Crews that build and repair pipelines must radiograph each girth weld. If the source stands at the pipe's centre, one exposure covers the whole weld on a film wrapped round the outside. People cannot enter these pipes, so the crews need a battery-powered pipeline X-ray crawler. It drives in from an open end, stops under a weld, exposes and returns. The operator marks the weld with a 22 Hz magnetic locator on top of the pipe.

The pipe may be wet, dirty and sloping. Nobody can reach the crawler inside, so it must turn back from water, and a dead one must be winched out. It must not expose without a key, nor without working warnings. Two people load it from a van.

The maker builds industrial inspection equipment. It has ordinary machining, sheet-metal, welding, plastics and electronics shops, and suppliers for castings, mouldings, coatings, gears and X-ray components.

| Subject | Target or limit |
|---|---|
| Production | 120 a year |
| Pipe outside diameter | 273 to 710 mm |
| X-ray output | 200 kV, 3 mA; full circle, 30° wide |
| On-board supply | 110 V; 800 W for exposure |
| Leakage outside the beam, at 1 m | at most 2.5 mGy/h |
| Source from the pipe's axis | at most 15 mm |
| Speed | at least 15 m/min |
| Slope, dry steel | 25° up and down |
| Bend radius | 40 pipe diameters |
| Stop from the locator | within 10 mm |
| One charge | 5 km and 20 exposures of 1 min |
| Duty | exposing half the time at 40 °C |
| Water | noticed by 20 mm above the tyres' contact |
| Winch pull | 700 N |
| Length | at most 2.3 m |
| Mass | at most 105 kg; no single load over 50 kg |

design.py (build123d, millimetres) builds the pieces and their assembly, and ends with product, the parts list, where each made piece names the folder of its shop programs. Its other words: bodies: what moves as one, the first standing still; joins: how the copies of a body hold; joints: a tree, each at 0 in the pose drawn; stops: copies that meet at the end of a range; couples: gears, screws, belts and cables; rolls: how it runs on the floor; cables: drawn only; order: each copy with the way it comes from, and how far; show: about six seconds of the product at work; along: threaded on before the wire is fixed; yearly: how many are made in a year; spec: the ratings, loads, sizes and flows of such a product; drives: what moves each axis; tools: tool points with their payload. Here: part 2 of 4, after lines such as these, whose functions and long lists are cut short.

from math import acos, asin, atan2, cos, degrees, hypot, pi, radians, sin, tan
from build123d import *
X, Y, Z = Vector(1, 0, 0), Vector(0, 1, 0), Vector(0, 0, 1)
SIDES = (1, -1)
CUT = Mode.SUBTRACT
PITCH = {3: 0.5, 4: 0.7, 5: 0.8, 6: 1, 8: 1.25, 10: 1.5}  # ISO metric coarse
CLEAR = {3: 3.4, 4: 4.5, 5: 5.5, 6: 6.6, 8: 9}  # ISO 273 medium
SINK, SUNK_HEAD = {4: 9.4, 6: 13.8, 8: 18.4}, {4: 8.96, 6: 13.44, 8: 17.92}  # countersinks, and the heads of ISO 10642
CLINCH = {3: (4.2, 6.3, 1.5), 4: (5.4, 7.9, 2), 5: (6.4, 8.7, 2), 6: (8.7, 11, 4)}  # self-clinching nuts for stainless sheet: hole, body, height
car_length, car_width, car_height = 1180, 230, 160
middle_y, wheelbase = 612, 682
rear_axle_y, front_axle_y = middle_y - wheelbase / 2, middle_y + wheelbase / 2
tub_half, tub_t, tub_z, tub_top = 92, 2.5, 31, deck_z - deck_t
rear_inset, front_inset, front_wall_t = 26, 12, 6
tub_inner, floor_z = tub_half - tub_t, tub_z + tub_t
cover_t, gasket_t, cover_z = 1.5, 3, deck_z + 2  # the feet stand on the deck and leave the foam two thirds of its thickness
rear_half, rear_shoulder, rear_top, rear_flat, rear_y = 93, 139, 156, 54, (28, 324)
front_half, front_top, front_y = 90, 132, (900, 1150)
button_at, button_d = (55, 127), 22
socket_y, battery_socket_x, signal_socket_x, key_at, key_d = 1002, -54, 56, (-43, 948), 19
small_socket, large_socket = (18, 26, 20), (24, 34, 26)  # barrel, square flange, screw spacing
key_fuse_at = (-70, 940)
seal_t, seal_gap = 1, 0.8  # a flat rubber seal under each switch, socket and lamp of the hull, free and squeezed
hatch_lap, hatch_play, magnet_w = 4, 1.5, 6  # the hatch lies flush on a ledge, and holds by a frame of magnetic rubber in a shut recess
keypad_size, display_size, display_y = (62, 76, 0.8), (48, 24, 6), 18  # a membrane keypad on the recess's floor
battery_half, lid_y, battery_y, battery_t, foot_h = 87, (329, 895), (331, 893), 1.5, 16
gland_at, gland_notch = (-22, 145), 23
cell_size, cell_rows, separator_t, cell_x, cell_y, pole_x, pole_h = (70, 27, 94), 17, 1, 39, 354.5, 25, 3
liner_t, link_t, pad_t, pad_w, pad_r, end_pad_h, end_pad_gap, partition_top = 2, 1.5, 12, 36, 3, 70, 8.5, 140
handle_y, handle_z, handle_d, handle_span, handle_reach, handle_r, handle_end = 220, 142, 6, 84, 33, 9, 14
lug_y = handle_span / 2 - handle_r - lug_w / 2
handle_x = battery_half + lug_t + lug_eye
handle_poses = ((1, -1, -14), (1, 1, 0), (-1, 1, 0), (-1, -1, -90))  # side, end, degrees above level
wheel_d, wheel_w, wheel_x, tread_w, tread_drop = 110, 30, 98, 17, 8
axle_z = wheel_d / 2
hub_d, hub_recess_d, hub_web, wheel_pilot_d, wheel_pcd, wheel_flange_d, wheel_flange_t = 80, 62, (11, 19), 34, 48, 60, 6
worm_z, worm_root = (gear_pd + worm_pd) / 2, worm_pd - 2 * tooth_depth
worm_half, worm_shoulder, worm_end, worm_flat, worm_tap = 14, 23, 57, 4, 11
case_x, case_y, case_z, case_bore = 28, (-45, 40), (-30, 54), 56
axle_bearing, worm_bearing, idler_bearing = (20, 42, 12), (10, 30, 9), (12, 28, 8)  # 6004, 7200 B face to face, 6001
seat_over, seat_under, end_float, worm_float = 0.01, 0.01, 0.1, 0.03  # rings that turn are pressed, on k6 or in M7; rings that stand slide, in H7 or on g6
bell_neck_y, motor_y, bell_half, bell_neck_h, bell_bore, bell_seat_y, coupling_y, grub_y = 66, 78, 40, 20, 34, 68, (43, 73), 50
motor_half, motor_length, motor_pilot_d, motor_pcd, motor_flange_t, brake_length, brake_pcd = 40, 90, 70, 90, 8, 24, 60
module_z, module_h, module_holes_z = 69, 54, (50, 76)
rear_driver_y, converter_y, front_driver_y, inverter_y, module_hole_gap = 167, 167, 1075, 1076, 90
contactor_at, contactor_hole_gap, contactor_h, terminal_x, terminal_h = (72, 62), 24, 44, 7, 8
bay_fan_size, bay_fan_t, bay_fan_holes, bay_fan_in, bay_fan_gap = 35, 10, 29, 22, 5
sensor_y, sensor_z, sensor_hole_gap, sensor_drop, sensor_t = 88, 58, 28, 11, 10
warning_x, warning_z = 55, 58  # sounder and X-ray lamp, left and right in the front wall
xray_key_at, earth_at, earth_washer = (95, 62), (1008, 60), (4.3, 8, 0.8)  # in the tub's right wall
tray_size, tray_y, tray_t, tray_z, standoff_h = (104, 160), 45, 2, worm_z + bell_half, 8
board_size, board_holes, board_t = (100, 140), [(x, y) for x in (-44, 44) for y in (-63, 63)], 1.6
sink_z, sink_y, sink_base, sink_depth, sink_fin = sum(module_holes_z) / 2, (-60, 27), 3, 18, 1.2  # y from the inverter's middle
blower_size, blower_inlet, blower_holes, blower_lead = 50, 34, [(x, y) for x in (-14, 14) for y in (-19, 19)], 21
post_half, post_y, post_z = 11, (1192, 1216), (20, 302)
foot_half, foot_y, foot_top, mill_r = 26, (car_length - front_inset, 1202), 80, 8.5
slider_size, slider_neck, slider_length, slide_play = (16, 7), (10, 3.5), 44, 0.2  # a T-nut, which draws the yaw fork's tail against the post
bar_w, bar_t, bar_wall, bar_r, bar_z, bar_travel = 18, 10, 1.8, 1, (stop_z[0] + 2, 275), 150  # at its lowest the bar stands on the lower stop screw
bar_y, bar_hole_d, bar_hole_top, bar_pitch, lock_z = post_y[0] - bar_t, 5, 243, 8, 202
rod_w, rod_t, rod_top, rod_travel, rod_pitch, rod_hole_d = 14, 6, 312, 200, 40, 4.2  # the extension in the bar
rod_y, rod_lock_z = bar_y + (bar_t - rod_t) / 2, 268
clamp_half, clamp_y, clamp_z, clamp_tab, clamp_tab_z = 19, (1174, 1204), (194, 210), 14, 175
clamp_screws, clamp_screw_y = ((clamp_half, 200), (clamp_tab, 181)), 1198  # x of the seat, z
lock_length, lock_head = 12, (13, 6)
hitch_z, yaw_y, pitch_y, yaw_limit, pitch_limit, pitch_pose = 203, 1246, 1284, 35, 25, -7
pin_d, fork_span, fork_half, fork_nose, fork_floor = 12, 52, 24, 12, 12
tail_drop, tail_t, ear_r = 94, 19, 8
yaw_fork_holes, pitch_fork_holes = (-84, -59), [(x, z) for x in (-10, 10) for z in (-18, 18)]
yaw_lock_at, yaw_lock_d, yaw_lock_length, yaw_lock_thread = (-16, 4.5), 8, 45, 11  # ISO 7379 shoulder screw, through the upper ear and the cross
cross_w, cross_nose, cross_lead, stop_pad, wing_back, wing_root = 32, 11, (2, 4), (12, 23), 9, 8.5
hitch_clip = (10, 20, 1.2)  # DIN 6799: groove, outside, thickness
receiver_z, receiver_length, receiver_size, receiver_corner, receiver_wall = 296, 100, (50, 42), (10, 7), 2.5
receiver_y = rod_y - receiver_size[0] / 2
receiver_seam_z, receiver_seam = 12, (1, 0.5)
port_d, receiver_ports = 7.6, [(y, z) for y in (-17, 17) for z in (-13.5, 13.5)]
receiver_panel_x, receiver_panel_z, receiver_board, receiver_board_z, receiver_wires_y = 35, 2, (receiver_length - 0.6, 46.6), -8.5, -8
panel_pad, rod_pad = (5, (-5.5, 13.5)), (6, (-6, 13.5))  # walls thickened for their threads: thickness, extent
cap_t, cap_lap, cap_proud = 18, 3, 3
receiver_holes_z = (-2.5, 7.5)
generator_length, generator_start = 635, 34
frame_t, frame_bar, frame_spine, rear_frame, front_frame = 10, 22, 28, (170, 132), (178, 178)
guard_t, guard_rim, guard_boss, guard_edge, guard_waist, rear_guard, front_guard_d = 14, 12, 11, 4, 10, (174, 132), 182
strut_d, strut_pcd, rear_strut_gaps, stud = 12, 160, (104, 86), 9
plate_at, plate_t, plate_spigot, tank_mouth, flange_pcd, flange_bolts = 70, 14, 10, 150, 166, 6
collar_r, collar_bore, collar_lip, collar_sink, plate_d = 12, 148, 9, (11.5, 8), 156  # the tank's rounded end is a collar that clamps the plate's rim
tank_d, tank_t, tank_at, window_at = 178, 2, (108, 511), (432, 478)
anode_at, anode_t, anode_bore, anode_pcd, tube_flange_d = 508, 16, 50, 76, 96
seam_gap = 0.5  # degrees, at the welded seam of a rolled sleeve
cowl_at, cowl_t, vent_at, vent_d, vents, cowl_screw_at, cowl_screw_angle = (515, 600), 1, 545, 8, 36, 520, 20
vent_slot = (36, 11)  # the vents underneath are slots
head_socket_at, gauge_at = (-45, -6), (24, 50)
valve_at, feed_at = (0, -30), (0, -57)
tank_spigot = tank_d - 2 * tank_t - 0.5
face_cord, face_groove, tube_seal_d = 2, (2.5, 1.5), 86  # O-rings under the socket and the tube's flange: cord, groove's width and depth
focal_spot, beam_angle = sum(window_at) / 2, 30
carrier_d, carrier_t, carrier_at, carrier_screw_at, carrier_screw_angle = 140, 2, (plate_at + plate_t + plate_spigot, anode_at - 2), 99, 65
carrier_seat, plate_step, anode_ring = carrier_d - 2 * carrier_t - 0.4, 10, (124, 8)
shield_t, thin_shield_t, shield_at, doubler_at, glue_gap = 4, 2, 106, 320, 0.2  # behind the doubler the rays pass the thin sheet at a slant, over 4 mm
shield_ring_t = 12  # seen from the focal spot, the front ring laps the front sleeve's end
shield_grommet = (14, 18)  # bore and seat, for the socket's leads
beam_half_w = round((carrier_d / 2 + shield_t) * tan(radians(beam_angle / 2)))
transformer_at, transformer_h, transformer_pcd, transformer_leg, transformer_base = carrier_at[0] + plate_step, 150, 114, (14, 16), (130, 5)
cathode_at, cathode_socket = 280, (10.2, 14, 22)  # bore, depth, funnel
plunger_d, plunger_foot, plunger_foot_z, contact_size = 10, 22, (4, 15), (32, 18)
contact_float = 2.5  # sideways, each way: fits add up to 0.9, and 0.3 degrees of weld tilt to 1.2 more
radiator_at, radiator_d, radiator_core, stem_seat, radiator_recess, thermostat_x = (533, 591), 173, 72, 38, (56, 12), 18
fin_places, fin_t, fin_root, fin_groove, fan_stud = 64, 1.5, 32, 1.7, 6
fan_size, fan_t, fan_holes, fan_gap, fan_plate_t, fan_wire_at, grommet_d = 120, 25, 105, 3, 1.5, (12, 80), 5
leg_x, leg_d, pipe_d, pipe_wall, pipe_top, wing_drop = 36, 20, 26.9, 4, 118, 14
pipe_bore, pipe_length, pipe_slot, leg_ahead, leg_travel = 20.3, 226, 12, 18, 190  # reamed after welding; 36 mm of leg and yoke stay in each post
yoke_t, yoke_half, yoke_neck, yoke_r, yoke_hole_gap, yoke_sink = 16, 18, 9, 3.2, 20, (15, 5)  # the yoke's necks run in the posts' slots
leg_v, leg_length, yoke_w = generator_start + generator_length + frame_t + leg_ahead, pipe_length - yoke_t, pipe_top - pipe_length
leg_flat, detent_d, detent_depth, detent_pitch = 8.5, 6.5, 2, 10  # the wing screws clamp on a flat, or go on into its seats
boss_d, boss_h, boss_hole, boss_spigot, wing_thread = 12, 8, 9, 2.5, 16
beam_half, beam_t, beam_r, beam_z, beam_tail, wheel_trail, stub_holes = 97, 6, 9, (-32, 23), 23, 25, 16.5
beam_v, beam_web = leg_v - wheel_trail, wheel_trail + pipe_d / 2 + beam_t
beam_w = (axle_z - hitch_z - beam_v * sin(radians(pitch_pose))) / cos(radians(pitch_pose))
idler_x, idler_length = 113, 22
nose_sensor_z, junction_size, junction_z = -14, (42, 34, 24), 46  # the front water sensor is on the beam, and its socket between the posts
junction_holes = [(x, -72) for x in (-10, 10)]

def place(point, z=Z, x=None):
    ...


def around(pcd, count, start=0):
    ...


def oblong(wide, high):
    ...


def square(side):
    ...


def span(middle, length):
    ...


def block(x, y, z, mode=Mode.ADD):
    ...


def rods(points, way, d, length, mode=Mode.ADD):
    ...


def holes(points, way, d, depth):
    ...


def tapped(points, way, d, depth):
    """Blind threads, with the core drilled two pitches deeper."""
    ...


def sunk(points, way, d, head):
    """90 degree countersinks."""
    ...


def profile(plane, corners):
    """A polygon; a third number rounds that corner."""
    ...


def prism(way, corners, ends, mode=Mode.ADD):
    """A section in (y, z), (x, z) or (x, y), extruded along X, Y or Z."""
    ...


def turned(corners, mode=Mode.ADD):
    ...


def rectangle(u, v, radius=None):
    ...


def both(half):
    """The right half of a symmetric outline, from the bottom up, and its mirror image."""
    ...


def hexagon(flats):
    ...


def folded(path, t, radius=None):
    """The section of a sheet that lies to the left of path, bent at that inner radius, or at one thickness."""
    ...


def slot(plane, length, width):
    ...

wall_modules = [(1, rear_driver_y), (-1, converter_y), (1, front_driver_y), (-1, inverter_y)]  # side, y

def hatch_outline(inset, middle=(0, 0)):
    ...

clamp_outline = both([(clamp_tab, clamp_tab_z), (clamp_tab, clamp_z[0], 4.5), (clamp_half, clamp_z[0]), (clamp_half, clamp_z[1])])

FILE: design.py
def make_bar_clamp():
    """A stirrup round the bar, screwed to both sides of the post."""
    height = (clamp_tab_z, clamp_z[1])
    with BuildPart() as clamp:
        prism(Y, clamp_outline, clamp_y)
        block((-clamp_half, clamp_half), (clamp_y[0], post_y[0]), (clamp_tab_z, clamp_z[0]), CUT)
        block(span(0, 2 * post_half), (post_y[0], clamp_y[1]), height, CUT)
        block(span(0, bar_w + 2 * slide_play), (bar_y - slide_play, post_y[0]), height, CUT)
        holes([(-clamp_half, clamp_screw_y, z) for _, z in clamp_screws], X, CLEAR[5], 2 * clamp_half)
        holes([(0, clamp_y[0], lock_z)], Y, 8, bar_y - clamp_y[0])
    return clamp.part


def make_slider():
    with BuildPart() as slider:
        block(span(0, slider_size[0]), (-slider_size[1], 0), (0, slider_length))
        block(span(0, slider_neck[0]), (0, slider_neck[1]), (0, slider_length))
        holes([(0, slider_neck[1], tail_drop + z) for z in yaw_fork_holes], -Y, 6, slider_size[1] + slider_neck[1])
    return slider.part


def fork_outline(back):
    """Across and along the fork, about its pin: a base, and an ear that tapers to a round nose."""
    lean = atan2(fork_half, -fork_floor) - acos(fork_nose / hypot(fork_half, fork_floor))
    return [(fork_half, -back), (fork_half, -fork_floor), (0, fork_nose / cos(lean), fork_nose), (-fork_half, -fork_floor), (-fork_half, -back)]


yaw_back, lower_ear = post_y[1] - yaw_y, -(cross_w + 0.2) / 2
yaw_fork_outline = both([(post_half, -tail_drop), (post_half, -fork_span / 2, mill_r), (fork_half, -fork_span / 2), (fork_half, fork_span / 2)])


def make_yaw_fork():
    with BuildPart() as fork:
        prism(Z, both([(fork_half, yaw_back), (fork_half, fork_nose, ear_r)]), span(0, fork_span))
        prism(Y, yaw_fork_outline, (yaw_back, yaw_back + tail_t))
        block(span(0, 2 * fork_half), (-fork_floor, fork_nose), span(0, cross_w + 0.2), CUT)
        holes([(0, 0, -fork_span / 2)], Z, pin_d, fork_span)
        holes([(*yaw_lock_at, 0)], Z, yaw_lock_d + 0.1, fork_span / 2)
        holes([(*yaw_lock_at, 0)], -Z, 6, fork_span / 2)
        holes([(0, yaw_back, z) for z in yaw_fork_holes], Y, CLEAR[6], tail_t)
    return fork.part


def cross_outline(limit):
    """Across and along the cross, about one pin: two pads that lie flat on the fork's floor at the limit, and a lead-in at the far end."""
    a, half, far = radians(limit), cross_w / 2, pitch_y - yaw_y + cross_nose + 0.5
    inner, outer = [(fork_floor * sin(a) + t * cos(a), t * sin(a) - fork_floor * cos(a)) for t in stop_pad]
    lean = a + asin(cross_nose / hypot(*inner)) - asin(fork_floor / hypot(*inner))
    return [(0, -cross_nose / cos(lean), cross_nose)] + both([inner, outer, (outer[0], wing_back), (half, wing_back, wing_root), (half, far - cross_lead[1]), (half - cross_lead[0], far)])


cross_plan, cross_side = cross_outline(yaw_limit), [(pitch_y - yaw_y - v, u, *r) for u, v, *r in cross_outline(pitch_limit)]


def make_cross():  # the generator hanging on a stop, 145 N m, puts 8.3 kN on a pad of 11 x 32
    with BuildPart() as cross:
        prism(Z, cross_plan, span(0, 2 * cross_w))
        prism(X, cross_side, span(0, 2 * cross_w), Mode.INTERSECT)
        holes([(0, 0, -cross_w)], Z, pin_d, 2 * cross_w)
        holes([(*yaw_lock_at, -cross_w)], Z, yaw_lock_d, 2 * cross_w)
        holes([(-cross_w, pitch_y - yaw_y, 0)], X, pin_d, 2 * cross_w)
    return cross.part


def make_pitch_fork():
    back = generator_start - frame_t
    with BuildPart() as fork:
        prism(X, [(-v, u, *r) for u, v, *r in fork_outline(back)], span(0, fork_span))
        block(span(0, cross_w + 0.2), (-fork_nose - 1, fork_floor), span(0, 2 * fork_half), CUT)
        holes([(-fork_span / 2, 0, 0)], X, pin_d, fork_span)
        holes([(x, back, z) for x, z in pitch_fork_holes], -Y, 6, back - fork_floor)
    return fork.part


clip_groove = (-fork_span - 0.2, -fork_span - 1.5)


def make_hitch_pin():
    d, (top, low) = pin_d - 0.05, clip_groove
    with BuildPart() as pin:  # groove for a DIN 6799 clip 10
        turned([(0, 3), (18, 3, 0.8), (18, 0), (d, 0), (d, top), (hitch_clip[0], top), (hitch_clip[0], low), (d, low), (d, low - 2.5, 0.6), (0, low - 2.5)])
    return pin.part


bar_holes_z = range(bar_hole_top, lock_z - bar_travel - 1, -bar_pitch)


def make_receiver_bar():
    with BuildPart() as bar:  # a rectangular tube; the holes in its rear wall, counted above the clamp, tell its height
        prism(Z, rectangle(span(0, bar_w), (0, bar_t), bar_r), bar_z)
        block(span(0, bar_w - 2 * bar_wall), (bar_wall, bar_t - bar_wall), bar_z, CUT)
        holes([(0, 0, z) for z in bar_holes_z], Y, bar_hole_d, bar_wall)
        holes([(0, 0, rod_lock_z)], Y, CLINCH[4][0], bar_wall)
    return bar.part


def make_receiver_extension():
    heads = [(0, rod_t, receiver_z + z) for z in receiver_holes_z]
    with BuildPart() as rod:
        block(span(0, rod_w), (0, rod_t), (bar_z[0], rod_top))
        holes([(0, 0, rod_lock_z - z) for z in range(0, rod_travel + 1, rod_pitch)], Y, rod_hole_d, rod_t)
        holes(heads, -Y, CLEAR[4], rod_t)
        sunk(heads, -Y, CLEAR[4], SINK[4])
    return rod.part


def octagon(grow, radius):
    (w, h), (a, b), k = (v / 2 + grow for v in receiver_size), receiver_corner, 0.4 * grow
    return both([(w - a - k, -h, radius), (w, b + k - h, radius), (w, h - b - k, radius), (w - a - k, h, radius)])


def receiver_section():
    with BuildSketch() as section:
        add(profile(Plane.XY, octagon(0, 1)))
        add(profile(Plane.XY, octagon(-receiver_wall, 1)), mode=CUT)
        with Locations(*receiver_ports):
            Circle(port_d / 2)
        fillet([v for v in section.vertices() if abs(hypot(abs(v.X) - receiver_ports[-1][0], abs(v.Y) - receiver_ports[-1][1]) - port_d / 2) < 0.01 and abs(abs(v.Y) - receiver_ports[-1][1]) > 0.01], 0.8)
        rear, front = span(0, receiver_size[0])
        add(profile(Plane.XY, rectangle((rear + 1, rear + panel_pad[0]), panel_pad[1], 1)))
        add(profile(Plane.XY, rectangle((front - rod_pad[0], front - 1), rod_pad[1], 1)))
        with Locations(*receiver_ports):
            Circle((4 - PITCH[4]) / 2, mode=CUT)
        with Locations(*[(rear, s * receiver_seam_z) for s in SIDES]):
            Rectangle(2 * receiver_seam[1], receiver_seam[0], mode=CUT)
        with Locations((0, receiver_board_z + board_t / 2)):  # grooves for the board
            Rectangle(receiver_board[1] + 0.4, board_t + 0.3, mode=CUT)
    return section.sketch


def make_receiver_body():
    half, rear = receiver_length / 2, -receiver_size[0] / 2
    with BuildPart() as body:
        extrude(Plane.YZ * receiver_section(), half, both=True)
        for s in SIDES:
            holes([(s * half, y, z) for y, z in receiver_ports], X * -s, 4, 12)
        for x, d in ((-receiver_panel_x, 12), (0, 5), (receiver_panel_x, 10)):
            holes([(x, rear, receiver_panel_z)], Y, d, panel_pad[0])
        holes([(0, -rear, z) for z in receiver_holes_z], -Y, 4, rod_pad[0])
    return body.part


def make_receiver_cap():
    with BuildPart() as cap:
        prism(Z, octagon(cap_proud, 2), (-cap_lap, cap_t - cap_lap))
        chamfer(cap.edges().group_by(Axis.Z)[-1], 1)
        prism(Z, octagon(0.3, 2.2), (-cap_lap, 0), CUT)
        holes([(x, y, 0) for x, y in receiver_ports], Z, CLEAR[4], cap_t)
        sunk([(x, y, cap_t - cap_lap) for x, y in receiver_ports], -Z, CLEAR[4], SINK[4])
    return cap.part


def make_receiver_board():
    with BuildPart() as board:
        block(span(0, receiver_board[0]), span(0, receiver_board[1]), (0, board_t))
    return board.part


# ---------------------------------------------------------------- generator: z along its axis, y down
rear_frame_holes, front_frame_holes = (oblong(wide - frame_bar, high - frame_bar) for wide, high in (rear_frame, front_frame))
rear_struts, front_struts = oblong(*rear_strut_gaps), around(strut_pcd, 4, 45)
yoke_holes = [(x, -yoke_w - yoke_t / 2) for x in span(0, yoke_hole_gap)]


def frame_bars(size):
    """The right half of a frame's upper bar and of its lower one, with the spine's roots."""
    wide, high = (side / 2 for side in size)
    upper = [(wide, -high, 2), (wide, frame_bar - high, 2), (frame_spine / 2, frame_bar - high, 4)]
    return upper, [(x, -y, r) for x, y, r in reversed(upper)]


def make_holder_frame():
    (upper, lower), spine, pad = frame_bars(rear_frame), frame_spine / 2, fork_span / 2
    with BuildPart() as frame:
        prism(Z, both(upper + [(spine, -pad, 6), (pad, -pad, 2), (pad, pad, 2), (spine, pad, 6)] + lower), (0, frame_t))
        holes([(x, y, 0) for x, y in rear_frame_holes], Z, CLEAR[8], frame_t)
        holes([(x, y, 0) for x, y in pitch_fork_holes], Z, CLEAR[6], frame_t)
    return frame.part


def make_front_holder_frame():  # a tab under its lower bar takes the legs' yoke
    upper, lower = frame_bars(front_frame)
    with BuildPart() as frame:
        prism(Z, both(upper + lower + [(yoke_half, front_frame[1] / 2, 4), (yoke_half, -yoke_w, 2)]), (0, frame_t))
        holes([(x, y, 0) for x, y in front_frame_holes], Z, CLEAR[8], frame_t)
        holes([(x, y, 0) for x, y in junction_holes + yoke_holes], Z, CLEAR[6], frame_t)
    return frame.part


def guard(rim, struts, corners):
    """A ring with four ears, each from a strut out to a screw of the frame."""
    with BuildSketch() as ring:
        add(rim)
        for corner in corners:
            root = min((Vector(p) for p in struts), key=lambda p: (p - Vector(corner)).length)
            SlotCenterPoint((root + Vector(corner)) / 2, corner, 2 * guard_boss)
        offset(amount=guard_waist)  # out and back, which blends the ears into the rim
        offset(amount=-guard_waist)
    body = extrude(ring.sketch, guard_t)
    fillet(body.edges().group_by(Axis.Z)[0] + body.edges().group_by(Axis.Z)[-1], guard_edge)
    holes([(x, y, 0) for x, y in corners], Z, 8, guard_t)
    holes([(x, y, 0) for x, y in struts], Z, CLEAR[6], guard_t)
    holes([(x, y, 0) for x, y in struts], Z, 11, 6.5)


def make_guard_ring():
    with BuildSketch() as rim:
        SlotOverall(*rear_guard)
        SlotOverall(*[side - 2 * guard_rim for side in rear_guard], mode=CUT)
    with BuildPart() as part:
        guard(rim.sketch, rear_struts, rear_frame_holes)
    return part.part


def make_front_guard_ring():
    with BuildSketch() as rim:
        Circle(front_guard_d / 2)
        Circle(front_guard_d / 2 - guard_rim, mode=CUT)
    with BuildPart() as part:
        guard(rim.sketch, front_struts, front_frame_holes)
    return part.part


rear_strut, front_strut = plate_at - guard_t, generator_length - guard_t - anode_at - anode_t


def strut(length):
    """An M6 stud with its relief at one end, an M6 hole at the other, and a hole for a tommy bar."""
    turned([(0, -stud), (6, -stud, 0.7), (6, -2), (4.6, -2), (4.6, 0), (strut_d, 0, 0.4), (strut_d, length, 0.4), (0, length)])
    tapped([(0, 0, length)], -Z, 6, 15)
    holes([(-strut_d / 2, 0, length - 28)], X, 4, strut_d)


def make_rear_strut():
    with BuildPart() as part:
        strut(rear_strut)
    return part.part


def make_front_strut():
    with BuildPart() as part:
        strut(front_strut)
    return part.part


flip = lambda point: (point[0], -point[1])
o_ring_groove = (tank_mouth - 4.8, plate_t + 3, plate_t + 7)  # root, from, to, for a 3 mm cord


def make_rear_plate():
    step, spigot, (root, g0, g1) = plate_t + plate_spigot, tank_mouth - 0.08, o_ring_groove
    thick = step + plate_step
    with BuildPart() as plate:
        turned([(0, 0), (collar_bore - 0.3, 0, 0.5), (collar_bore - 0.3, collar_lip), (plate_d, collar_lip, 0.3), (plate_d, plate_t, 0.3), (spigot, plate_t), (spigot, g0), (root, g0), (root, g1), (spigot, g1),
                (spigot, step, 1), (carrier_seat, step), (carrier_seat, thick, 1), (0, thick)])
        tapped([(x, y, 0) for x, y in rear_struts], Z, 6, stud + 1)
        holes([(*flip(head_socket_at), 0)], Z, large_socket[0] + 0.5, thick)
        holes([(*flip(head_socket_at), 0)], Z, large_socket[0] + 2 * face_groove[0], face_groove[1])
        tapped([(head_socket_at[0] + x, y - head_socket_at[1], 0) for x, y in square(large_socket[2])], Z, 3, 7)
        holes([(*flip(p), 0) for p in (gauge_at, valve_at)], Z, 10, thick)  # M10 x 1 gas ports
        holes([(*flip(feed_at), 0)], Z, 12, thick)  # M12 x 1
        tapped([(x, y, thick) for x, y in around(transformer_pcd, 4, 45)], -Z, 6, 12)
        for x, y in around(carrier_seat, 4, carrier_screw_angle):
            tapped([(x, y, carrier_screw_at - plate_at)], -Vector(x, y), 4, 8)
    return plate.part


collar_blank = [(collar_bore, 0, 0.3), (tank_d, 0), (tank_d, plate_t - 0.1), (plate_d + 0.3, plate_t - 0.1, 0.5), (plate_d + 0.3, collar_lip), (collar_bore, collar_lip)]


def make_tank_collar():
    bolts = [(x, y, 0) for x, y in around(flange_pcd, flange_bolts)]
    with BuildPart() as collar:
        turned(collar_blank)
        fillet(collar.edges().group_by(Axis.Z)[0].sort_by(SortBy.RADIUS)[-1], collar_r)
        holes(bolts, Z, CLEAR[6], plate_t)
        holes(bolts, Z, *collar_sink)
    return collar.part


def make_tank_flange():  # flush with the tank, and polished with it
    neck, spigot = tank_at[0] - plate_at - plate_t, tank_spigot
    with BuildPart() as flange:
        turned([(tank_mouth, 0, 1), (tank_d, 0, 0.3), (tank_d, neck), (spigot, neck), (spigot, neck + 3, 0.5), (tank_mouth, neck + 3, 1)])
        tapped([(x, y, 0) for x, y in around(flange_pcd, flange_bolts)], Z, 6, 16)
    return flange.part


def make_tank():
    length, bore = tank_at[1] - tank_at[0], tank_d - 2 * tank_t
    with BuildPart() as tank:
        turned([(bore, 0), (tank_d, 0), (tank_d, length), (bore, length)])
        for edge in window_at:  # two fine grooves mark where the beam leaves
            turned(rectangle((tank_d - 0.6, tank_d + 1), span(edge - tank_at[0], 2)), CUT)
    return tank.part


def rolled_sleeve(d, t, length):
    """Rolled from sheet; the seam lies underneath."""
    with BuildSketch() as section:
        with Locations(Rot(0, 0, 90)):
            Circle(d / 2)
            Circle(d / 2 - t, mode=CUT)
        Polygon((0, 0), *[(s * d * tan(radians(seam_gap / 2)), d) for s in SIDES], align=None, mode=CUT)
    extrude(section.sketch, length)


def make_shield_carrier():
    with BuildPart() as carrier:
        rolled_sleeve(carrier_d, carrier_t, carrier_at[1] - carrier_at[0])
        with Locations(*[place((x, y, carrier_screw_at - carrier_at[0]), Vector(x, y), Z) for x, y in around(carrier_d, 4, carrier_screw_angle)]):
            Cylinder(CLEAR[4] / 2, 3 * carrier_t, mode=CUT)
    return carrier.part


thin_layer = 2 * (glue_gap + thin_shield_t)
rear_shield = (carrier_d + thin_layer, thin_shield_t, focal_spot - beam_half_w - shield_at)  # outside, thickness, length
shield_doubler = (carrier_d + 2 * thin_layer, thin_shield_t, focal_spot - beam_half_w - doubler_at)
front_shield = (carrier_d + 2 * (glue_gap + shield_t), shield_t, carrier_at[1] - focal_spot - beam_half_w)
shield_disc_d, shield_ring = carrier_seat - 1, (tube_flange_d + 1, anode_ring[0] - 0.4)


def lead_sleeve(d, t, length):
    turned(rectangle((d - 2 * t, d), (0, length)))


def make_rear_shield():
    with BuildPart() as shield:
        lead_sleeve(*rear_shield)
    return shield.part


def make_shield_doubler():
    with BuildPart() as shield:
        lead_sleeve(*shield_doubler)
    return shield.part


def make_front_shield():
    with BuildPart() as shield:
        lead_sleeve(*front_shield)
    return shield.part


def make_rear_shield_disc():
    with BuildPart() as disc:
        rods([(0, 0, 0)], Z, shield_disc_d, thin_shield_t)
        holes([(x, y, 0) for x, y in around(transformer_pcd, 4, 45)], Z, transformer_leg[0] + 1, thin_shield_t)
        holes([(*flip(head_socket_at), 0)], Z, shield_grommet[1], thin_shield_t)
        holes([(*flip(p), 0) for p in (gauge_at, valve_at, feed_at)], Z, grommet_d, thin_shield_t)
    return disc.part


def make_front_shield_ring():
    with BuildPart() as ring:
        turned(rectangle(shield_ring, (0, shield_ring_t)))
    return ring.part


cowl_seat = tank_d - 2 * cowl_t - 0.3
fan_screws = around(hypot(fan_holes, fan_holes), 4)  # the fan stands on a corner, between the struts
anode_blank = [(anode_bore, 0, 0.5), (anode_ring[0], 0), (anode_ring[0], -anode_ring[1], 0.5), (carrier_seat, -anode_ring[1], 2), (carrier_seat, 0), (tank_spigot, 0, 0.5), (tank_spigot, tank_at[1] - anode_at),
               (tank_d, tank_at[1] - anode_at), (tank_d, cowl_at[0] - anode_at), (cowl_seat, cowl_at[0] - anode_at), (cowl_seat, anode_t, 0.5), (anode_bore, anode_t, 0.5)]


def make_anode_plate():  # its ring carries the front of the shield
    with BuildPart() as plate:
        turned(anode_blank)
        turned(rectangle((tube_seal_d, tube_seal_d + 2 * face_groove[0]), (0, face_groove[1])), CUT)
        holes([(x, y, 0) for x, y in around(anode_pcd, 4, 45)], Z, CLEAR[6], anode_t)
        tapped([(x, y, anode_t) for x, y in front_struts], -Z, 6, stud + 1)
        tapped([(x, y, anode_t) for x, y in fan_screws], -Z, 4, fan_stud + 2)
        for x, y in around(cowl_seat, 4, cowl_screw_angle):
            tapped([(x, y, cowl_screw_at - anode_at)], -Vector(x, y), 3, 7)
    return plate.part


vent_angles = [(k + 0.5) * 360 / vents for k in range(vents)]
slot_angles = [a for a in vent_angles if a < 180 and abs(a - 90) > 360 / vents]  # the two beside the seam stay round
cowl_holes = [(a, vent_at, vent_d) for a in vent_angles if a not in slot_angles] + [(cowl_screw_angle + 90 * k, cowl_screw_at, CLEAR[3]) for k in range(4)]


def make_cowl():
    on_wall = lambda angle, row: Rot(0, 0, angle) * place((tank_d / 2, 0, row - cowl_at[0]), X, Z)
    with BuildPart() as cowl:
        rolled_sleeve(tank_d, cowl_t, cowl_at[1] - cowl_at[0])
        for angle, row, d in cowl_holes:
            with Locations(on_wall(angle, row)):
                Cylinder(d / 2, 6, mode=CUT)
        with BuildSketch(*[Plane(on_wall(angle, vent_at)) for angle in slot_angles]):
            SlotOverall(*vent_slot)
        extrude(amount=-3, mode=CUT)
    return cowl.part


strut_room = strut_d + 1.6
radiator_length = radiator_at[1] - radiator_at[0]
fin_angles = [k * 360 / fin_places for k in range(fin_places) if k % (fin_places // 8)]  # every eighth place is left to a strut or a fan spacer


def radiator_section():
    with BuildSketch() as section:
        Circle(radiator_core / 2)
        with Locations(*[Rot(0, 0, angle) * Pos(radiator_core / 2, 0) for angle in fin_angles]):
            Rectangle(radiator_core - 2 * fin_root, fin_groove, mode=CUT)
    return section.sketch


def make_radiator():  # bored to sit on the anode's stem, in thermal paste
    floor = radiator_length - radiator_recess[1]
    with BuildPart() as radiator:
        extrude(radiator_section(), radiator_length)
        holes([(0, 0, 0)], Z, anode_bore, stem_seat)
        sunk([(0, 0, 0)], Z, anode_bore, anode_bore + 1)
        holes([(0, 0, radiator_length)], -Z, *radiator_recess)
        holes([(0, 0, floor)], -Z, CLEAR[8], floor - stem_seat)
        holes([(thermostat_x, 0, floor)], -Z, 4, floor - stem_seat)
    return radiator.part


def make_radiator_fin():  # set in its groove with heat-conducting epoxy
    with BuildPart() as fin:
        prism(Y, rectangle((fin_root, radiator_d / 2), (0, radiator_length)), span(0, fin_t))
    return fin.part


def make_fan_plate():  # shuts the cowl round the fan, so that all its air passes the fins
    with BuildPart() as plate:
        with BuildSketch():
            Circle(tank_d / 2 - cowl_t - 0.5)
            Circle(0.95 * fan_size / 2, mode=CUT)
            with PolarLocations((strut_pcd + strut_room) / 2, 4, 45):
                SlotOverall(2 * strut_room, strut_room, mode=CUT)
        extrude(amount=fan_plate_t)
        holes([(x, y, 0) for x, y in fan_screws], Z, CLEAR[4], fan_plate_t)
        holes([(*fan_wire_at, 0)], Z, grommet_d, fan_plate_t)
    return plate.part


# ---------------------------------------------------------------- front support
pipe_slot_length = yoke_t + leg_travel + 3


def make_leg_post():
    with BuildPart() as post:  # 3/4 inch pipe
        turned(rectangle((pipe_bore, pipe_d), (-pipe_length, 0)))
        holes([(0, 0, -wing_drop)], X, boss_hole, pipe_d)
        extrude(slot(Plane(origin=(0, 0, -pipe_length), x_dir=Z, z_dir=-X), 2 * pipe_slot_length, pipe_slot), pipe_d, mode=CUT)
    return post.part


def make_screw_boss():
    with BuildPart() as boss:
        turned([(6, -boss_spigot), (boss_hole - 0.1, -boss_spigot, 0.3), (boss_hole - 0.1, 0), (boss_d, 0), (boss_d, boss_h, 0.5), (6, boss_h)])
    return boss.part


leg_flat_z = (-wing_drop - leg_travel - 3, 3 - wing_drop)

leg_seats = range(detent_pitch - 1, leg_travel, detent_pitch)


def make_leg():
    with BuildPart() as leg:  # the flat's ends stop the slackened wing screw
        turned([(0, -leg_length), (leg_d, -leg_length, 0.5), (leg_d, 0, 1), (0, 0)])
        block((leg_flat, leg_d), span(0, leg_d), leg_flat_z, CUT)
        holes([(leg_flat, 0, -wing_drop - rise) for rise in leg_seats], -X, detent_d, detent_depth)
        tapped([(0, 0, -leg_length)], Z, 8, 17)
    return leg.part


def make_leg_yoke():  # the legs stand on its eyes
    eyes = [(s * leg_x, 0, 0) for s in SIDES]
    with BuildPart() as yoke:
        with BuildSketch() as plan:
            Rectangle(2 * leg_x, yoke_neck)
            Rectangle(2 * yoke_half, leg_ahead, align=(Align.CENTER, Align.MAX))
            with Locations(*eyes):
                Circle(leg_d / 2)
            fillet([v for v in plan.vertices() if abs(abs(v.Y) - yoke_neck / 2) < 0.01], yoke_r)
        extrude(amount=yoke_t)
        holes(eyes, Z, CLEAR[8], yoke_t)
        holes(eyes, Z, *yoke_sink)
        tapped([(x, -leg_ahead, yoke_t / 2) for x in span(0, yoke_hole_gap)], Y, 6, 12)
    return yoke.part


def make_axle_beam():  # a channel that reaches back round the frame to the wheels
    with BuildPart() as beam:
        prism(Z, folded(both([(beam_half, -beam_tail), (beam_half, beam_web)]), beam_t, beam_r), beam_z)
        fillet(beam.edges().filter_by(Axis.X).group_by(Axis.Y)[0], 10)
        holes([(x, beam_web, nose_sensor_z - sensor_drop) for x in span(0, sensor_hole_gap)], -Y, 4, beam_t)
        holes([(-beam_half, 0, 0)], X, 10, 2 * beam_half)
        holes([(-beam_half, 0, z) for z in span(0, 2 * stub_holes)], X, 5, 2 * beam_half)
    return beam.part


idler_at = idler_x + hub_web[0] - wheel_flange_t
stub_end = idler_at + idler_length + end_float - beam_half


def make_stub_axle():
    d, seat = idler_bearing[0] - seat_under, idler_at - beam_half
    with BuildPart() as stub:
        turned([(0, -4), (9.96, -4, 0.5), (9.96, 0), (44, 0, 0.5), (44, 6, 0.5), (23, 6), (23, seat - 2, 0.5), (16, seat - 2), (16, seat), (d, seat), (d, stub_end, 0.5), (0, stub_end)])
        holes([(s * stub_holes, 0, 0) for s in SIDES], Z, CLEAR[5], 6)
        tapped([(0, 0, stub_end)], -Z, 5, 11)
    return stub.part


def make_idler_hub():
    seat, wide, pilot = idler_bearing[1] - seat_under, idler_bearing[2], wheel_pilot_d - 0.05
    with BuildPart() as hub:
        turned([(seat, 0, 0.4), (wheel_flange_d, 0, 0.5), (wheel_flange_d, wheel_flange_t, 0.5), (pilot, wheel_flange_t), (pilot, idler_length, 0.5), (seat, idler_length, 0.4),
                (seat, idler_length - wide), (seat - 4, idler_length - wide), (seat - 4, wide), (seat, wide)])
        holes([(x, y, 0) for x, y in around(wheel_pcd, 4, 45)], Z, 5, wheel_flange_t)
    return hub.part


# ---------------------------------------------------------------- standard parts
def make_screw(standard, d, length):
    head_d, head_h, key = {
        "ISO4762": {4: (7, 4, 3), 5: (8.5, 5, 4), 6: (10, 6, 5), 8: (13, 8, 6)},
        "ISO7380": {3: (5.7, 1.65, 2), 4: (7.6, 2.2, 2.5), 5: (9.5, 2.75, 3), 6: (10.5, 3.3, 4), 8: (14, 4.4, 5)},
        "ISO7045": {3: (5.6, 2.4, 1.6), 5: (9.5, 3.7, 2.6)},
        "ISO10642": {4: (SUNK_HEAD[4], 0, 2.5), 6: (SUNK_HEAD[6], 0, 4), 8: (SUNK_HEAD[8], 0, 5)},
        "ISO4026": {4: (4, 0, 2)}}[standard][d]
    head = {"ISO4762": [(d, 0), (head_d, 0), (head_d, head_h, d / 12)], "ISO7380": [(d, 0), (head_d, 0), (head_d, 0.15 * head_h), (0.8 * head_d, 0.65 * head_h), (0.5 * head_d, head_h)],
            "ISO7045": [(d, 0), (head_d, 0), (head_d, 0.45 * head_h), (0.6 * head_d, head_h)], "ISO10642": [(d, (d - head_d) / 2), (head_d, 0)], "ISO4026": [(d, 0)]}[standard]
    with BuildPart() as screw:
        turned([(0, -length), (d, -length, min(0.12 * d, 0.6)), *head, (0, head_h)])
        prism(Z, hexagon(key), (head_h - 0.4 * d, head_h), CUT)
    return screw.part


def make_washer_screw(length):
    """A button head M4 with a captive conical spring washer, drawn flat."""
    with BuildPart() as screw:
        add(make_screw("ISO7380", 4, length).moved(Pos(0, 0, 1)))
        rods([(0, 0, 0)], Z, 9, 1)
    return screw.part


def make_ring(bore, outside, width):
    with BuildPart() as ring:
        turned(rectangle((bore, outside), (0, width)))
    return ring.part


def make_bearing_ring(size, outer):
    bore, outside, width = size
    between = bore + 0.32 * (outside - bore)
    with BuildPart() as ring:
        turned([(between + 0.6, 0), (outside, 0, 0.3), (outside, width, 0.3), (between + 0.6, width)] if outer else [(bore, 0, 0.3), (between, 0), (between, width), (bore, width, 0.3)])
    return ring.part


def make_angular_ring(size, outer):
    """An angular contact bearing that takes its shaft's thrust toward +z; the balls are drawn with the outer ring."""
    bore, outside, width = size
    back, front, land = 18.3, 14.6, 23
    with BuildPart() as ring:
        turned([(land, 0), (outside, 0, 0.3), (outside, width, 0.3), (land, width), (front + 0.06, 6), (back + 0.06, 4)] if outer else
               [(bore, 0, 0.3), (back, 0), (back, 4), (front, 6), (front, width), (bore, width, 0.3)])
    return ring.part


def make_lip_seal(size):
    bore, outside, width = size
    with BuildPart() as seal:
        turned([(outside - 2, 0), (outside, 0, 0.4), (outside, width), (bore + 2, width), (bore, 1), (bore + 1, 0.5), (bore + 3, width - 1), (outside - 2, width - 1)])
    return seal.part


def make_twin_lip_seal(size):
    """Its open side and main lip face -z; a second lip on its back holds grease between the two."""
    bore, _, width = size
    with BuildPart() as seal:
        add(make_lip_seal(size))
        turned([(bore + 2.4, width - 1), (bore + 2.4, width - 0.3), (bore, width), (bore, width - 0.3)])
    return seal.part


def make_flange_gasket(size):
    barrel, flange, screws = size
    with BuildPart() as part:
        prism(Z, rectangle(span(0, flange), span(0, flange), 3), (0, seal_t))
        holes([(0, 0, 0)], Z, barrel, seal_t)
        holes([(x, y, 0) for x, y in square(screws)], Z, 3.2, seal_t)
    return part.part


def make_stud(d, length):
    with BuildPart() as part:
        turned([(0, 0), (d, 0), (d, length, 0.12 * d), (0, length)])
    return part.part


def make_key(key):
    with BuildPart() as part:
        extrude(slot(Plane.XY, key[1], key[0]), key[0])
    return part.part


def make_clinch_nut(d):
    shank, body, height = CLINCH[d]
    with BuildPart() as nut:
        turned([(d, -0.9), (shank, -0.9), (shank, 0), (body, 0), (body, height), (d, height)])
    return nut.part


def make_panel_nut(d, flats, height):
    with BuildPart() as nut:
        prism(Z, hexagon(flats), (0, height))
        holes([(0, 0, 0)], Z, d, height)
    return nut.part


def make_e_clip():
    groove, outside, t = hitch_clip
    with BuildPart() as clip:
        turned(rectangle((groove, outside), (0, t)))
        block((0, outside), span(0, groove - 1.2), (0, t), CUT)
    return clip.part


def make_yaw_lock():
    d, top = yaw_lock_d - 0.03, yaw_lock_length + 5.5
    with BuildPart() as screw:  # its shoulder at the origin
        turned([(0, -yaw_lock_thread), (6, -yaw_lock_thread, 0.6), (6, 0), (d, 0, 0.3), (d, yaw_lock_length), (13, yaw_lock_length), (13, top, 0.5), (0, top)])
        prism(Z, hexagon(4), (top - 3.3, top), CUT)
    return screw.part


def make_rubber_foot(d, height):
    with BuildPart() as foot:
        turned([(0, -height), (d - min(0.4 * height, 3.2), -height), (d, 0), (0, 0)])
    return foot.part


def make_gland(d, flats, height, cable, length):
    with BuildPart() as gland:
        turned([(0, -length), (d, -length), (d, 0), (0.95 * d, 0), (0.95 * d, 5.5), (1.1 * flats, 5.5), (1.1 * flats, height - 6), (0.95 * d, height), (0, height)])
        prism(Z, hexagon(flats), (0, 3.5))
        holes([(0, 0, -length)], Z, cable, height + length)
    return gland.part


def make_grommet(wall, bore=3, seat=grommet_d):
    rim, top = seat + 2, wall + 1
    with BuildPart() as grommet:
        turned([(bore, -1), (rim, -1, 0.5), (rim, 0), (seat, 0), (seat, wall), (rim, wall), (rim, top, 0.5), (bore, top)])
    return grommet.part


def make_o_ring(bore, cord):
    with BuildPart() as ring:
        Torus((bore + cord) / 2, cord / 2)
    return ring.part


def make_wing_screw():
    with BuildPart() as screw:  # its tip at the origin
        turned([(0, 0), (6, 0), (6, wing_thread), (12, wing_thread, 1), (12, 26, 2), (0, 26)])
        prism(X, both([(5, 22), (12, 25, 1.5), (12, 32, 3), (3, 28)]), span(0, 3))
    return screw.part


def make_lock_screw():
    head_d, head = lock_head
    with BuildPart() as screw:  # its flat tip, at the origin, is wider than the bar's holes, and presses the bar to the post
        turned([(0, 0), (8, 0, 0.3), (8, lock_length), (head_d, lock_length, 0.6), (head_d, lock_length + head, 0.6), (0, lock_length + head)])
    return screw.part


# ---------------------------------------------------------------- bought units, drawn to their outer sizes
def make_motor():
    with BuildPart() as motor:
        prism(Z, rectangle(span(0, 2 * motor_half), span(0, 2 * motor_half), 5), (-motor_length, 0))
        for x, y in square(2 * motor_half):
            prism(Z, rectangle(span(x, 28), span(y, 28), 6), (-motor_length, -motor_flange_t), CUT)
        rods([(0, 0, 0)], Z, motor_pilot_d - 0.03, 3)
        holes([(x, y, 0) for x, y in around(motor_pcd, 4, 45)], -Z, CLEAR[6], motor_flange_t)
        holes([(0, 0, 3)], -Z, 14.1, motor_length + 3)
        holes([(0, 0, -18)], -Z, 45, motor_length - 36)
        holes([(x, y, -motor_length) for x, y in around(brake_pcd, 3)], Z, 4, 10)
    return motor.part


motor_shaft = motor_y - worm_end - 2  # ordered shorter than standard


def make_motor_rotor():
    tail = -motor_length - 16
    with BuildPart() as rotor:
        turned([(0, tail), (14, tail, 0.5), (14, 18.1 - motor_length), (44, 18.1 - motor_length), (44, -18.1), (14, -18.1), (14, motor_shaft, 0.5), (0, motor_shaft)])
        block((0, 9), span(0, 5), (6, motor_shaft - 1))
        block((0, 9), span(0, 5), (tail + 1, -motor_length - 3))
    return rotor.part


def make_brake():
    with BuildPart() as brake:
        turned([(20, 0), (72, 0), (72, brake_length, 1.5), (20, brake_length), (20, 9.3), (50, 9.3), (50, 3.7), (20, 3.7)])
        holes([(x, y, 0) for x, y in around(brake_pcd, 3)], Z, CLEAR[4], brake_length)
        holes([(x, y, brake_length) for x, y in around(brake_pcd, 3)], -Z, 8, 6)
    return brake.part


def make_brake_disc():
    with BuildPart() as disc:
        turned([(14, 2), (19.6, 2), (19.6, 4), (48, 4), (48, 9), (19.6, 9), (19.6, 16), (14, 16)])
        block((0, 9.1), span(0, 5), (2, 16), CUT)
    return disc.part


def make_jaw_coupling():
    with BuildPart() as coupling:
        y0, y1 = coupling_y
        turned([(10, y0), (30, y0, 0.5), (30, y0 + 11), (28, y0 + 11), (28, y1 - 11), (30, y1 - 11), (30, y1, 0.5), (14, y1), (14, worm_end + 1), (0, worm_end + 1), (0, worm_end), (10, worm_end)])
        block((0, 9.2), span(0, 5), (worm_end + 1, y1), CUT)
        holes([(0, 0, grub_y)], -X, 4, 15)
    return coupling.part


def make_wall_module(length, depth, ribs):
    """A potted module whose base plate lies on the tub's wall; x is up."""
    with BuildPart() as unit:
        prism(Z, rectangle(span(0, module_h), span(0, length), 2), (0, depth - 3))
        for k in range(ribs):
            block(span((k - (ribs - 1) / 2) * module_h / ribs, 2.5), span(0, length - 24), (depth - 3, depth))
        holes([(z - module_z, y, 0) for y in span(0, module_hole_gap) for z in module_holes_z], Z, 4, 8)
    return unit.part


bay_fan_taps = [(module_h / 2, y, bay_fan_in + z) for y, z in square(bay_fan_holes)]
inverter_taps = [(z - module_z, k * module_hole_gap / 2) for k in (-1, 0, 1) for z in module_holes_z]


def make_inverter():
    with BuildPart() as inverter:
        add(make_wall_module(136, 43, 9))
        holes([(x, y, 0) for x, y in inverter_taps], Z, 4, 10)
        holes(bay_fan_taps, -X, 3, 7)
    return inverter.part


def make_sink_blower():
    deep = sink_depth - sink_base
    with BuildPart() as blower:  # it draws at z = 0 and blows toward -y
        prism(Z, rectangle(span(0, blower_size), span(0, blower_size), 2), (-deep, 0))
        holes([(0, 0, 0)], -Z, blower_inlet, deep - 1)
        block(span(0, blower_size - 6), (-blower_size / 2, 0), (1 - deep, -6), CUT)
        rods([(0, 0, -deep)], Z, blower_inlet / 2, deep - 3)
        holes([(x, y, 0) for x, y in blower_holes], -Z, 3, 5.5)
    return blower.part


def make_floor_unit(size, gap, poles):
    """A module with two tapped holes in its base and terminals on top."""
    with BuildPart() as unit:
        prism(Z, rectangle(span(0, size[0]), span(0, size[1]), 3), (0, size[2]))
        rods([(x, y, size[2]) for x, y in poles], Z, 8, 4)
        holes([(0, y, 0) for y in span(0, gap)], Z, 4, 8)
    return unit.part


def make_contactor():
    with BuildPart() as contactor:  # two shrouded two-pole terminal blocks on top: supply and load
        prism(Z, rectangle(span(0, 26), span(0, 40), 3), (0, contactor_h))
        for s in SIDES:
            prism(Z, rectangle(span(s * terminal_x, 10), span(0, 30), 2), (contactor_h, contactor_h + terminal_h))
        holes([(0, y, 0) for y in span(0, contactor_hole_gap)], Z, 4, 8)
    return contactor.part


def make_setting_panel():
    wide, long, t = keypad_size
    with BuildPart() as unit:  # a display and four keys on a self-adhesive membrane
        prism(Z, rectangle(span(0, wide), span(0, long), 2), (0, t))
        prism(Z, rectangle(span(0, display_size[0]), span(display_y, display_size[1]), 2), (-display_size[2], 0))
        block(span(0, display_size[0] - 6), span(display_y, display_size[1] - 6), (t - 0.2, t), CUT)
        rods([(x, -display_y, t) for x in range(-21, 22, 14)], Z, 11, 0.3)
    return unit.part


def make_hatch_magnet():
    with BuildPart() as frame:
        prism(Z, hatch_outline(hatch_lap + hatch_play), (0, cover_t))
        prism(Z, hatch_outline(hatch_lap + hatch_play + magnet_w), (0, cover_t), CUT)
    return frame.part


junction_socket = (0, -junction_z, pipe_d / 2)


def make_junction_box():
    wide, high, deep = junction_size
    with BuildPart() as box:  # y is down
        prism(Z, rectangle(span(0, wide), (-junction_z - high, -junction_z), 3), (0, deep))
        holes([(x, y, 0) for x, y in junction_holes], Z, 6, 8)
        holes([junction_socket], -Y, 10, 8)
    return box.part


def make_key_fuse():
    with BuildPart() as holder:
        turned([(0, -28), (10, -28), (10, -12), (12, -12), (12, 0), (16, 0), (16, 2), (12, 2), (12, 7, 0.8), (0, 7)])
    return holder.part


def make_water_sensor(pins):
    with BuildPart() as sensor:  # x is up
        prism(Z, rectangle(span(0, 44), span(0, 40), 2), (0, sensor_t))
        rods([(-22, y, sensor_t / 2) for y in (-10, 10)], -X, 3, pins)
        holes([(-sensor_drop, y, 0) for y in span(0, sensor_hole_gap)], Z, CLEAR[4], sensor_t)
    return sensor.part


def make_cell():
    with BuildPart() as cell:
        prism(Z, rectangle(span(0, cell_size[0]), span(0, cell_size[1]), 2), (0, cell_size[2]))
        rods([(s * pole_x, 0, cell_size[2]) for s in SIDES], Z, 10, pole_h)
        holes([(s * pole_x, 0, cell_size[2] + pole_h) for s in SIDES], -Z, 4, 7)
    return cell.part


def make_ring_terminal():
    with BuildPart() as terminal:
        rods([(0, 0, 0)], Z, 9, link_t)
        block(span(0, 5), (0, 8), (0, link_t))
        rods([(0, 7, 2)], Y, 5, 10)
        holes([(0, 0, 0)], Z, 4.3, link_t)
    return terminal.part


def make_sounder():
    with BuildPart() as sounder:
        turned([(0, -12), (button_d, -12), (button_d, 0), (28, 0), (28, 5, 1), (8, 5), (8, 3), (0, 3)])
    return sounder.part


def make_xray_lamp():
    with BuildPart() as lamp:
        turned([(0, -12), (button_d, -12), (button_d, 0), (28, 0), (28, 3, 0.5), (24, 3), (22, 10, 3), (0, 10)])
    return lamp.part


def make_push_button():
    with BuildPart() as button:
        turned([(0, -32), (18, -32), (18, -16), (button_d, -16), (button_d, 0), (26, 0), (26, 1), (22, 2.5), (18, 2.5), (18, 1.2), (16, 1.2), (16, 2.5, 0.5), (0, 2.5)])
    return button.part


def make_key_switch():
    with BuildPart() as switch:
        turned([(0, -26), (16, -26), (16, -14), (key_d, -14), (key_d, 0), (24, 0), (24, 3, 1), (0, 3)])
        block(span(0, 7), span(0, 2), (-10, 3), CUT)
    return switch.part


key_eye = 20


def make_switch_key():
    with BuildPart() as key:
        block(span(0, 7), span(0, 2), (-10, 16))
        prism(Y, both([(4, 15), (4, 24), (14, 27, 3), (14, 38, 5)]), span(0, 5))
        holes([(-5, 0, key_eye)], X, 3, 10)
    return key.part


def make_key_ring():
    with BuildPart() as ring:
        Torus(12, 0.7)
    return ring.part


def make_flange_socket(size, height):
    barrel, flange, screws = size
    with BuildPart() as socket:
        prism(Z, rectangle(span(0, flange), span(0, flange), 3), (0, 2.5))
        turned([(0, -12), (barrel, -12), (barrel, 6), (barrel + 3, 6, 0.5), (barrel + 3, height, 0.5), (barrel - 4, height), (barrel - 4, height - 8), (0, height - 8)])
        holes([(x, y, 0) for x, y in square(screws)], Z, 3.2, 2.5)
    return socket.part


def make_plug(nose, d, body, boot, cable):
    with BuildPart() as plug:
        turned([(0, -7), (nose, -7), (nose, 0), (d, 0, 0.8), (d, 0.6 * body), (0.85 * d, 0.65 * body), (0.85 * d, body - 6), (1.05 * d, body - 6, 0.5), (1.05 * d, body, 0.5), (cable + 6, body), (cable + 2, body + boot), (0, body + boot)])
    return plug.part


def make_dust_cap():
    edge = large_socket[1] / 2
    with BuildPart() as cap:
        rods([(0, -edge - 2, 29)], -Y, 34, 8)
        block(span(0, 6), (-edge - 5, -edge - 3), (0.5, 14))
        block(span(0, 6), (-edge - 5, -edge), (0.5, 2.5))
    return cap.part


def make_signal_socket():
    with BuildPart() as socket:
        turned([(0, -8), (12, -8), (12, 3), (15, 3, 0.5), (15, 12, 0.5), (10, 12), (10, 4), (0, 4)])
        prism(Z, hexagon(14), (0, 3))
        rods([(0, 0, 0)], Z, 16.5, 1)
    return socket.part


def make_knob():
    with BuildPart() as knob:
        turned([(0, -7), (10, -7), (10, 0), (17, 0), (17, 3, 0.5), (12, 3), (11, 14, 1.5), (0, 14)])
    return knob.part


def make_lamp():
    with BuildPart() as lamp:
        turned([(0, -7), (5, -7), (5, 0), (6.5, 0), (6.5, 1.2, 0.4), (3, 1.2), (3, 2.4, 0.8), (0, 2.4)])
    return lamp.part


stem_end = radiator_at[0] + stem_seat - anode_at


def make_xray_tube():
    end, (bore, depth, funnel) = cathode_at - anode_at, cathode_socket
    sheds = [c for z in range(-200, -100, 20) for c in ((80, z), (92, z + 5), (92, z + 10), (80, z + 15))]
    with BuildPart() as tube:
        turned([(0, end), (70, end, 10), (70, -205), (80, -205), *sheds, (80, -90), (72, -90), (72, -14), (tube_flange_d, -14), (tube_flange_d, 0), (anode_bore - 0.06, 0), (anode_bore - 0.06, stem_end, 0.5), (0, stem_end)])
        holes([(x, y, 0) for x, y in around(anode_pcd, 4, 45)], -Z, 6, 12)
        holes([(0, 0, stem_end)], -Z, 8, 18)
        holes([(0, 0, end)], Z, bore, depth)
        sunk([(0, 0, end)], Z, bore, funnel)
    return tube.part


transformer_foot = transformer_leg[1] + transformer_base[1]


def make_transformer():
    feet = [(x, y, 0) for x, y in around(transformer_pcd, 4, 45)]
    with BuildPart() as transformer:
        rods(feet, Z, *transformer_leg)
        rods([(0, 0, transformer_leg[1])], Z, *transformer_base)
        prism(Y, rectangle(span(0, 124), (transformer_foot, transformer_h), 10), span(0, 44))
        turned([(0, transformer_foot), (100, transformer_foot), (100, transformer_h - 18, 8), (0, transformer_h - 18)])
        holes(feet, Z, CLEAR[6], transformer_foot)
        holes([(0, 0, transformer_h)], -Z, 8, 10)
    return transformer.part


def make_cathode_contact():
    (d, height), (low, high), room = contact_size, plunger_foot_z, 2 * contact_float
    with BuildPart() as contact:
        turned([(0, -8), (8, -8), (8, 0), (d, 0), (d, height, 2), (plunger_d + room, height), (plunger_d + room, high + 0.1), (plunger_foot + room, high + 0.1), (plunger_foot + room, low), (0, low)])
    return contact.part


def make_cathode_plunger():
    reach, (low, high) = cathode_at + cathode_socket[1] - transformer_at - transformer_h, plunger_foot_z
    with BuildPart() as plunger:  # drawn pressed in by 4 of its 6 mm; its foot, fed by two braids, slides where the socket's funnel leads it
        turned([(0, low), (plunger_foot, low, 0.5), (plunger_foot, high, 0.5), (plunger_d, high), (plunger_d, reach, 2), (0, reach)])
    return plunger.part


def make_fan(size, thick, spacing, screw):
    with BuildPart() as fan:
        prism(Z, rectangle(span(0, size), span(0, size), (size - spacing) / 2), (0, thick))
        holes([(0, 0, 0)], Z, 0.95 * size, thick)
        rods([(0, 0, 0)], Z, 0.4 * size, 0.9 * thick)
        block(span(0, size), span(0, 0.05 * size), (0, 0.12 * thick))
        block(span(0, 0.05 * size), span(0, size), (0, 0.12 * thick))
        with PolarLocations(0.31 * size, 7):
            with Locations(Pos(0, 0, thick / 2) * Rot(35, 0, 0)):
                Box(0.28 * size, 0.22 * size, 0.06 * thick)
        holes([(x, y, 0) for x, y in square(spacing)], Z, CLEAR[screw], thick)
    return fan.part


def make_finger_guard():
    with BuildPart() as guard:
        with BuildSketch():
            for d in range(fan_size - 2, 20, -14):
                Circle(d / 2)
                Circle(d / 2 - 1.6, mode=CUT)
            with PolarLocations(42, 4, 45):
                Rectangle(64, 2)
            with Locations(*square(fan_holes)):
                Circle(4.2)
                Circle(CLEAR[4] / 2, mode=CUT)
        extrude(amount=2)
    return guard.part


spacer_length = radiator_at[1] + fan_gap - anode_at - anode_t


def make_fan_spacer():
    with BuildPart() as spacer:
        prism(Z, hexagon(7), (0, spacer_length))
        rods([(0, 0, 0)], -Z, 4, fan_stud)
        holes([(0, 0, spacer_length)], -Z, 4, 10)
    return spacer.part


def make_stud_fitting(thread, length, d, height, flats):
    """A gauge, valve or thermal switch: a body on a hexagon and a threaded stem."""
    with BuildPart() as fitting:
        turned([(0, -length), (thread, -length), (thread, 4), (d, 4), (d, height, 1), (0, height)])
        prism(Z, hexagon(flats), (0, 4))
    return fitting.part


# ---------------------------------------------------------------- where each copy stands
def each(frames, *places):
    return [frame * p for frame in frames for p in places]


def pattern(frame, points, z=0, way=Z):
    return [frame * place((x, y, z), way, X) for x, y in points]


here = Pos()
drives = [Pos(0, rear_axle_y, axle_z) * Rot(0, 0, 180), Pos(0, front_axle_y, axle_z)]
hubs = [Pos(0, y, axle_z) * place((0, 0, 0), X * s, Z) for y in (rear_axle_y, front_axle_y) for s in SIDES]
housings = each(drives, *[place((s * case_x, 0, 0), X * s, Y * s) for s in SIDES])
shafts = each(drives, place((0, 0, 0), X, Z))
worms = each(drives, place((0, 0, worm_z), Y, -Z))
motors = each(drives, place((0, motor_y, worm_z), -Y, -Z))
brakes = each(worms, Pos(0, 0, motor_y + motor_length))
head = Pos(0, pitch_y, hitch_z) * Rot(pitch_pose, 0, 0)
tube = lambda along: head * place((0, generator_start + along, 0), Y, X)
beam, yoke = head * Pos(0, beam_v, beam_w), head * Pos(0, leg_v, yoke_w)
stubs = [beam * place((0, 0, 0), X * s, Z) for s in SIDES]
wheels = each(hubs, Pos(0, 0, wheel_x)) + each(stubs, Pos(0, 0, idler_x))
posts = [head * Pos(s * leg_x, leg_v, pipe_top) * Rot(0, 0, 90 - 90 * s) for s in SIDES]
wings = lambda out: each(posts, place((out, 0, -wing_drop), X, Y))
receiver = Pos(0, receiver_y, receiver_z)
panel = lambda x: receiver * place((x, -receiver_size[0] / 2, receiver_panel_z), -Y, X)
caps = [receiver * place((s * receiver_length / 2, 0, 0), X * s, Y * s) for s in SIDES]
tray = drives[0] * Pos(0, tray_y, tray_z)
sensors = [place((-tub_half, sensor_y, sensor_z), -X, Z), beam * place((0, beam_web, nose_sensor_z), Y, Z)]
on_wall = [place((s * tub_inner, y, module_z), X * -s, Z) for s, y in wall_modules]
handles = [Pos(s * handle_x, middle_y + e * handle_y, handle_z) * Rot(0, 0, 90 - 90 * s) for s, e, _ in handle_poses]
lugs = each(handles, *[Pos(0, k * lug_y, 0) for k in SIDES])
hitch = Pos(0, yaw_y, hitch_z)
hitch_pins = [hitch * Pos(0, 0, fork_span / 2), head * place((fork_span / 2, 0, 0), X, Z)]
socket_z = front_top + seal_gap
large_sockets = [Pos(0, socket_y, socket_z), tube(plate_at) * place((*flip(head_socket_at), 0), -Z, -X)]
signal_sockets = [Pos(signal_socket_x, socket_y, socket_z), panel(-receiver_panel_x)]
battery_socket, key_switch, key_fuse = Pos(battery_socket_x, socket_y, socket_z), Pos(*key_at, socket_z), Pos(*key_fuse_at, socket_z)
xray_key, earth = place((tub_half + seal_gap, *xray_key_at), X, Z), place((tub_inner, *earth_at), -X, -Y)
button, gland = place((button_at[0], rear_y[0] - seal_gap, button_at[1]), -Y, X), place((gland_at[0], battery_y[1], gland_at[1]), Y, X)
xray_lamp, sounder = [place((s * warning_x, car_length - front_inset + seal_gap, warning_z), Y, X) for s in SIDES]
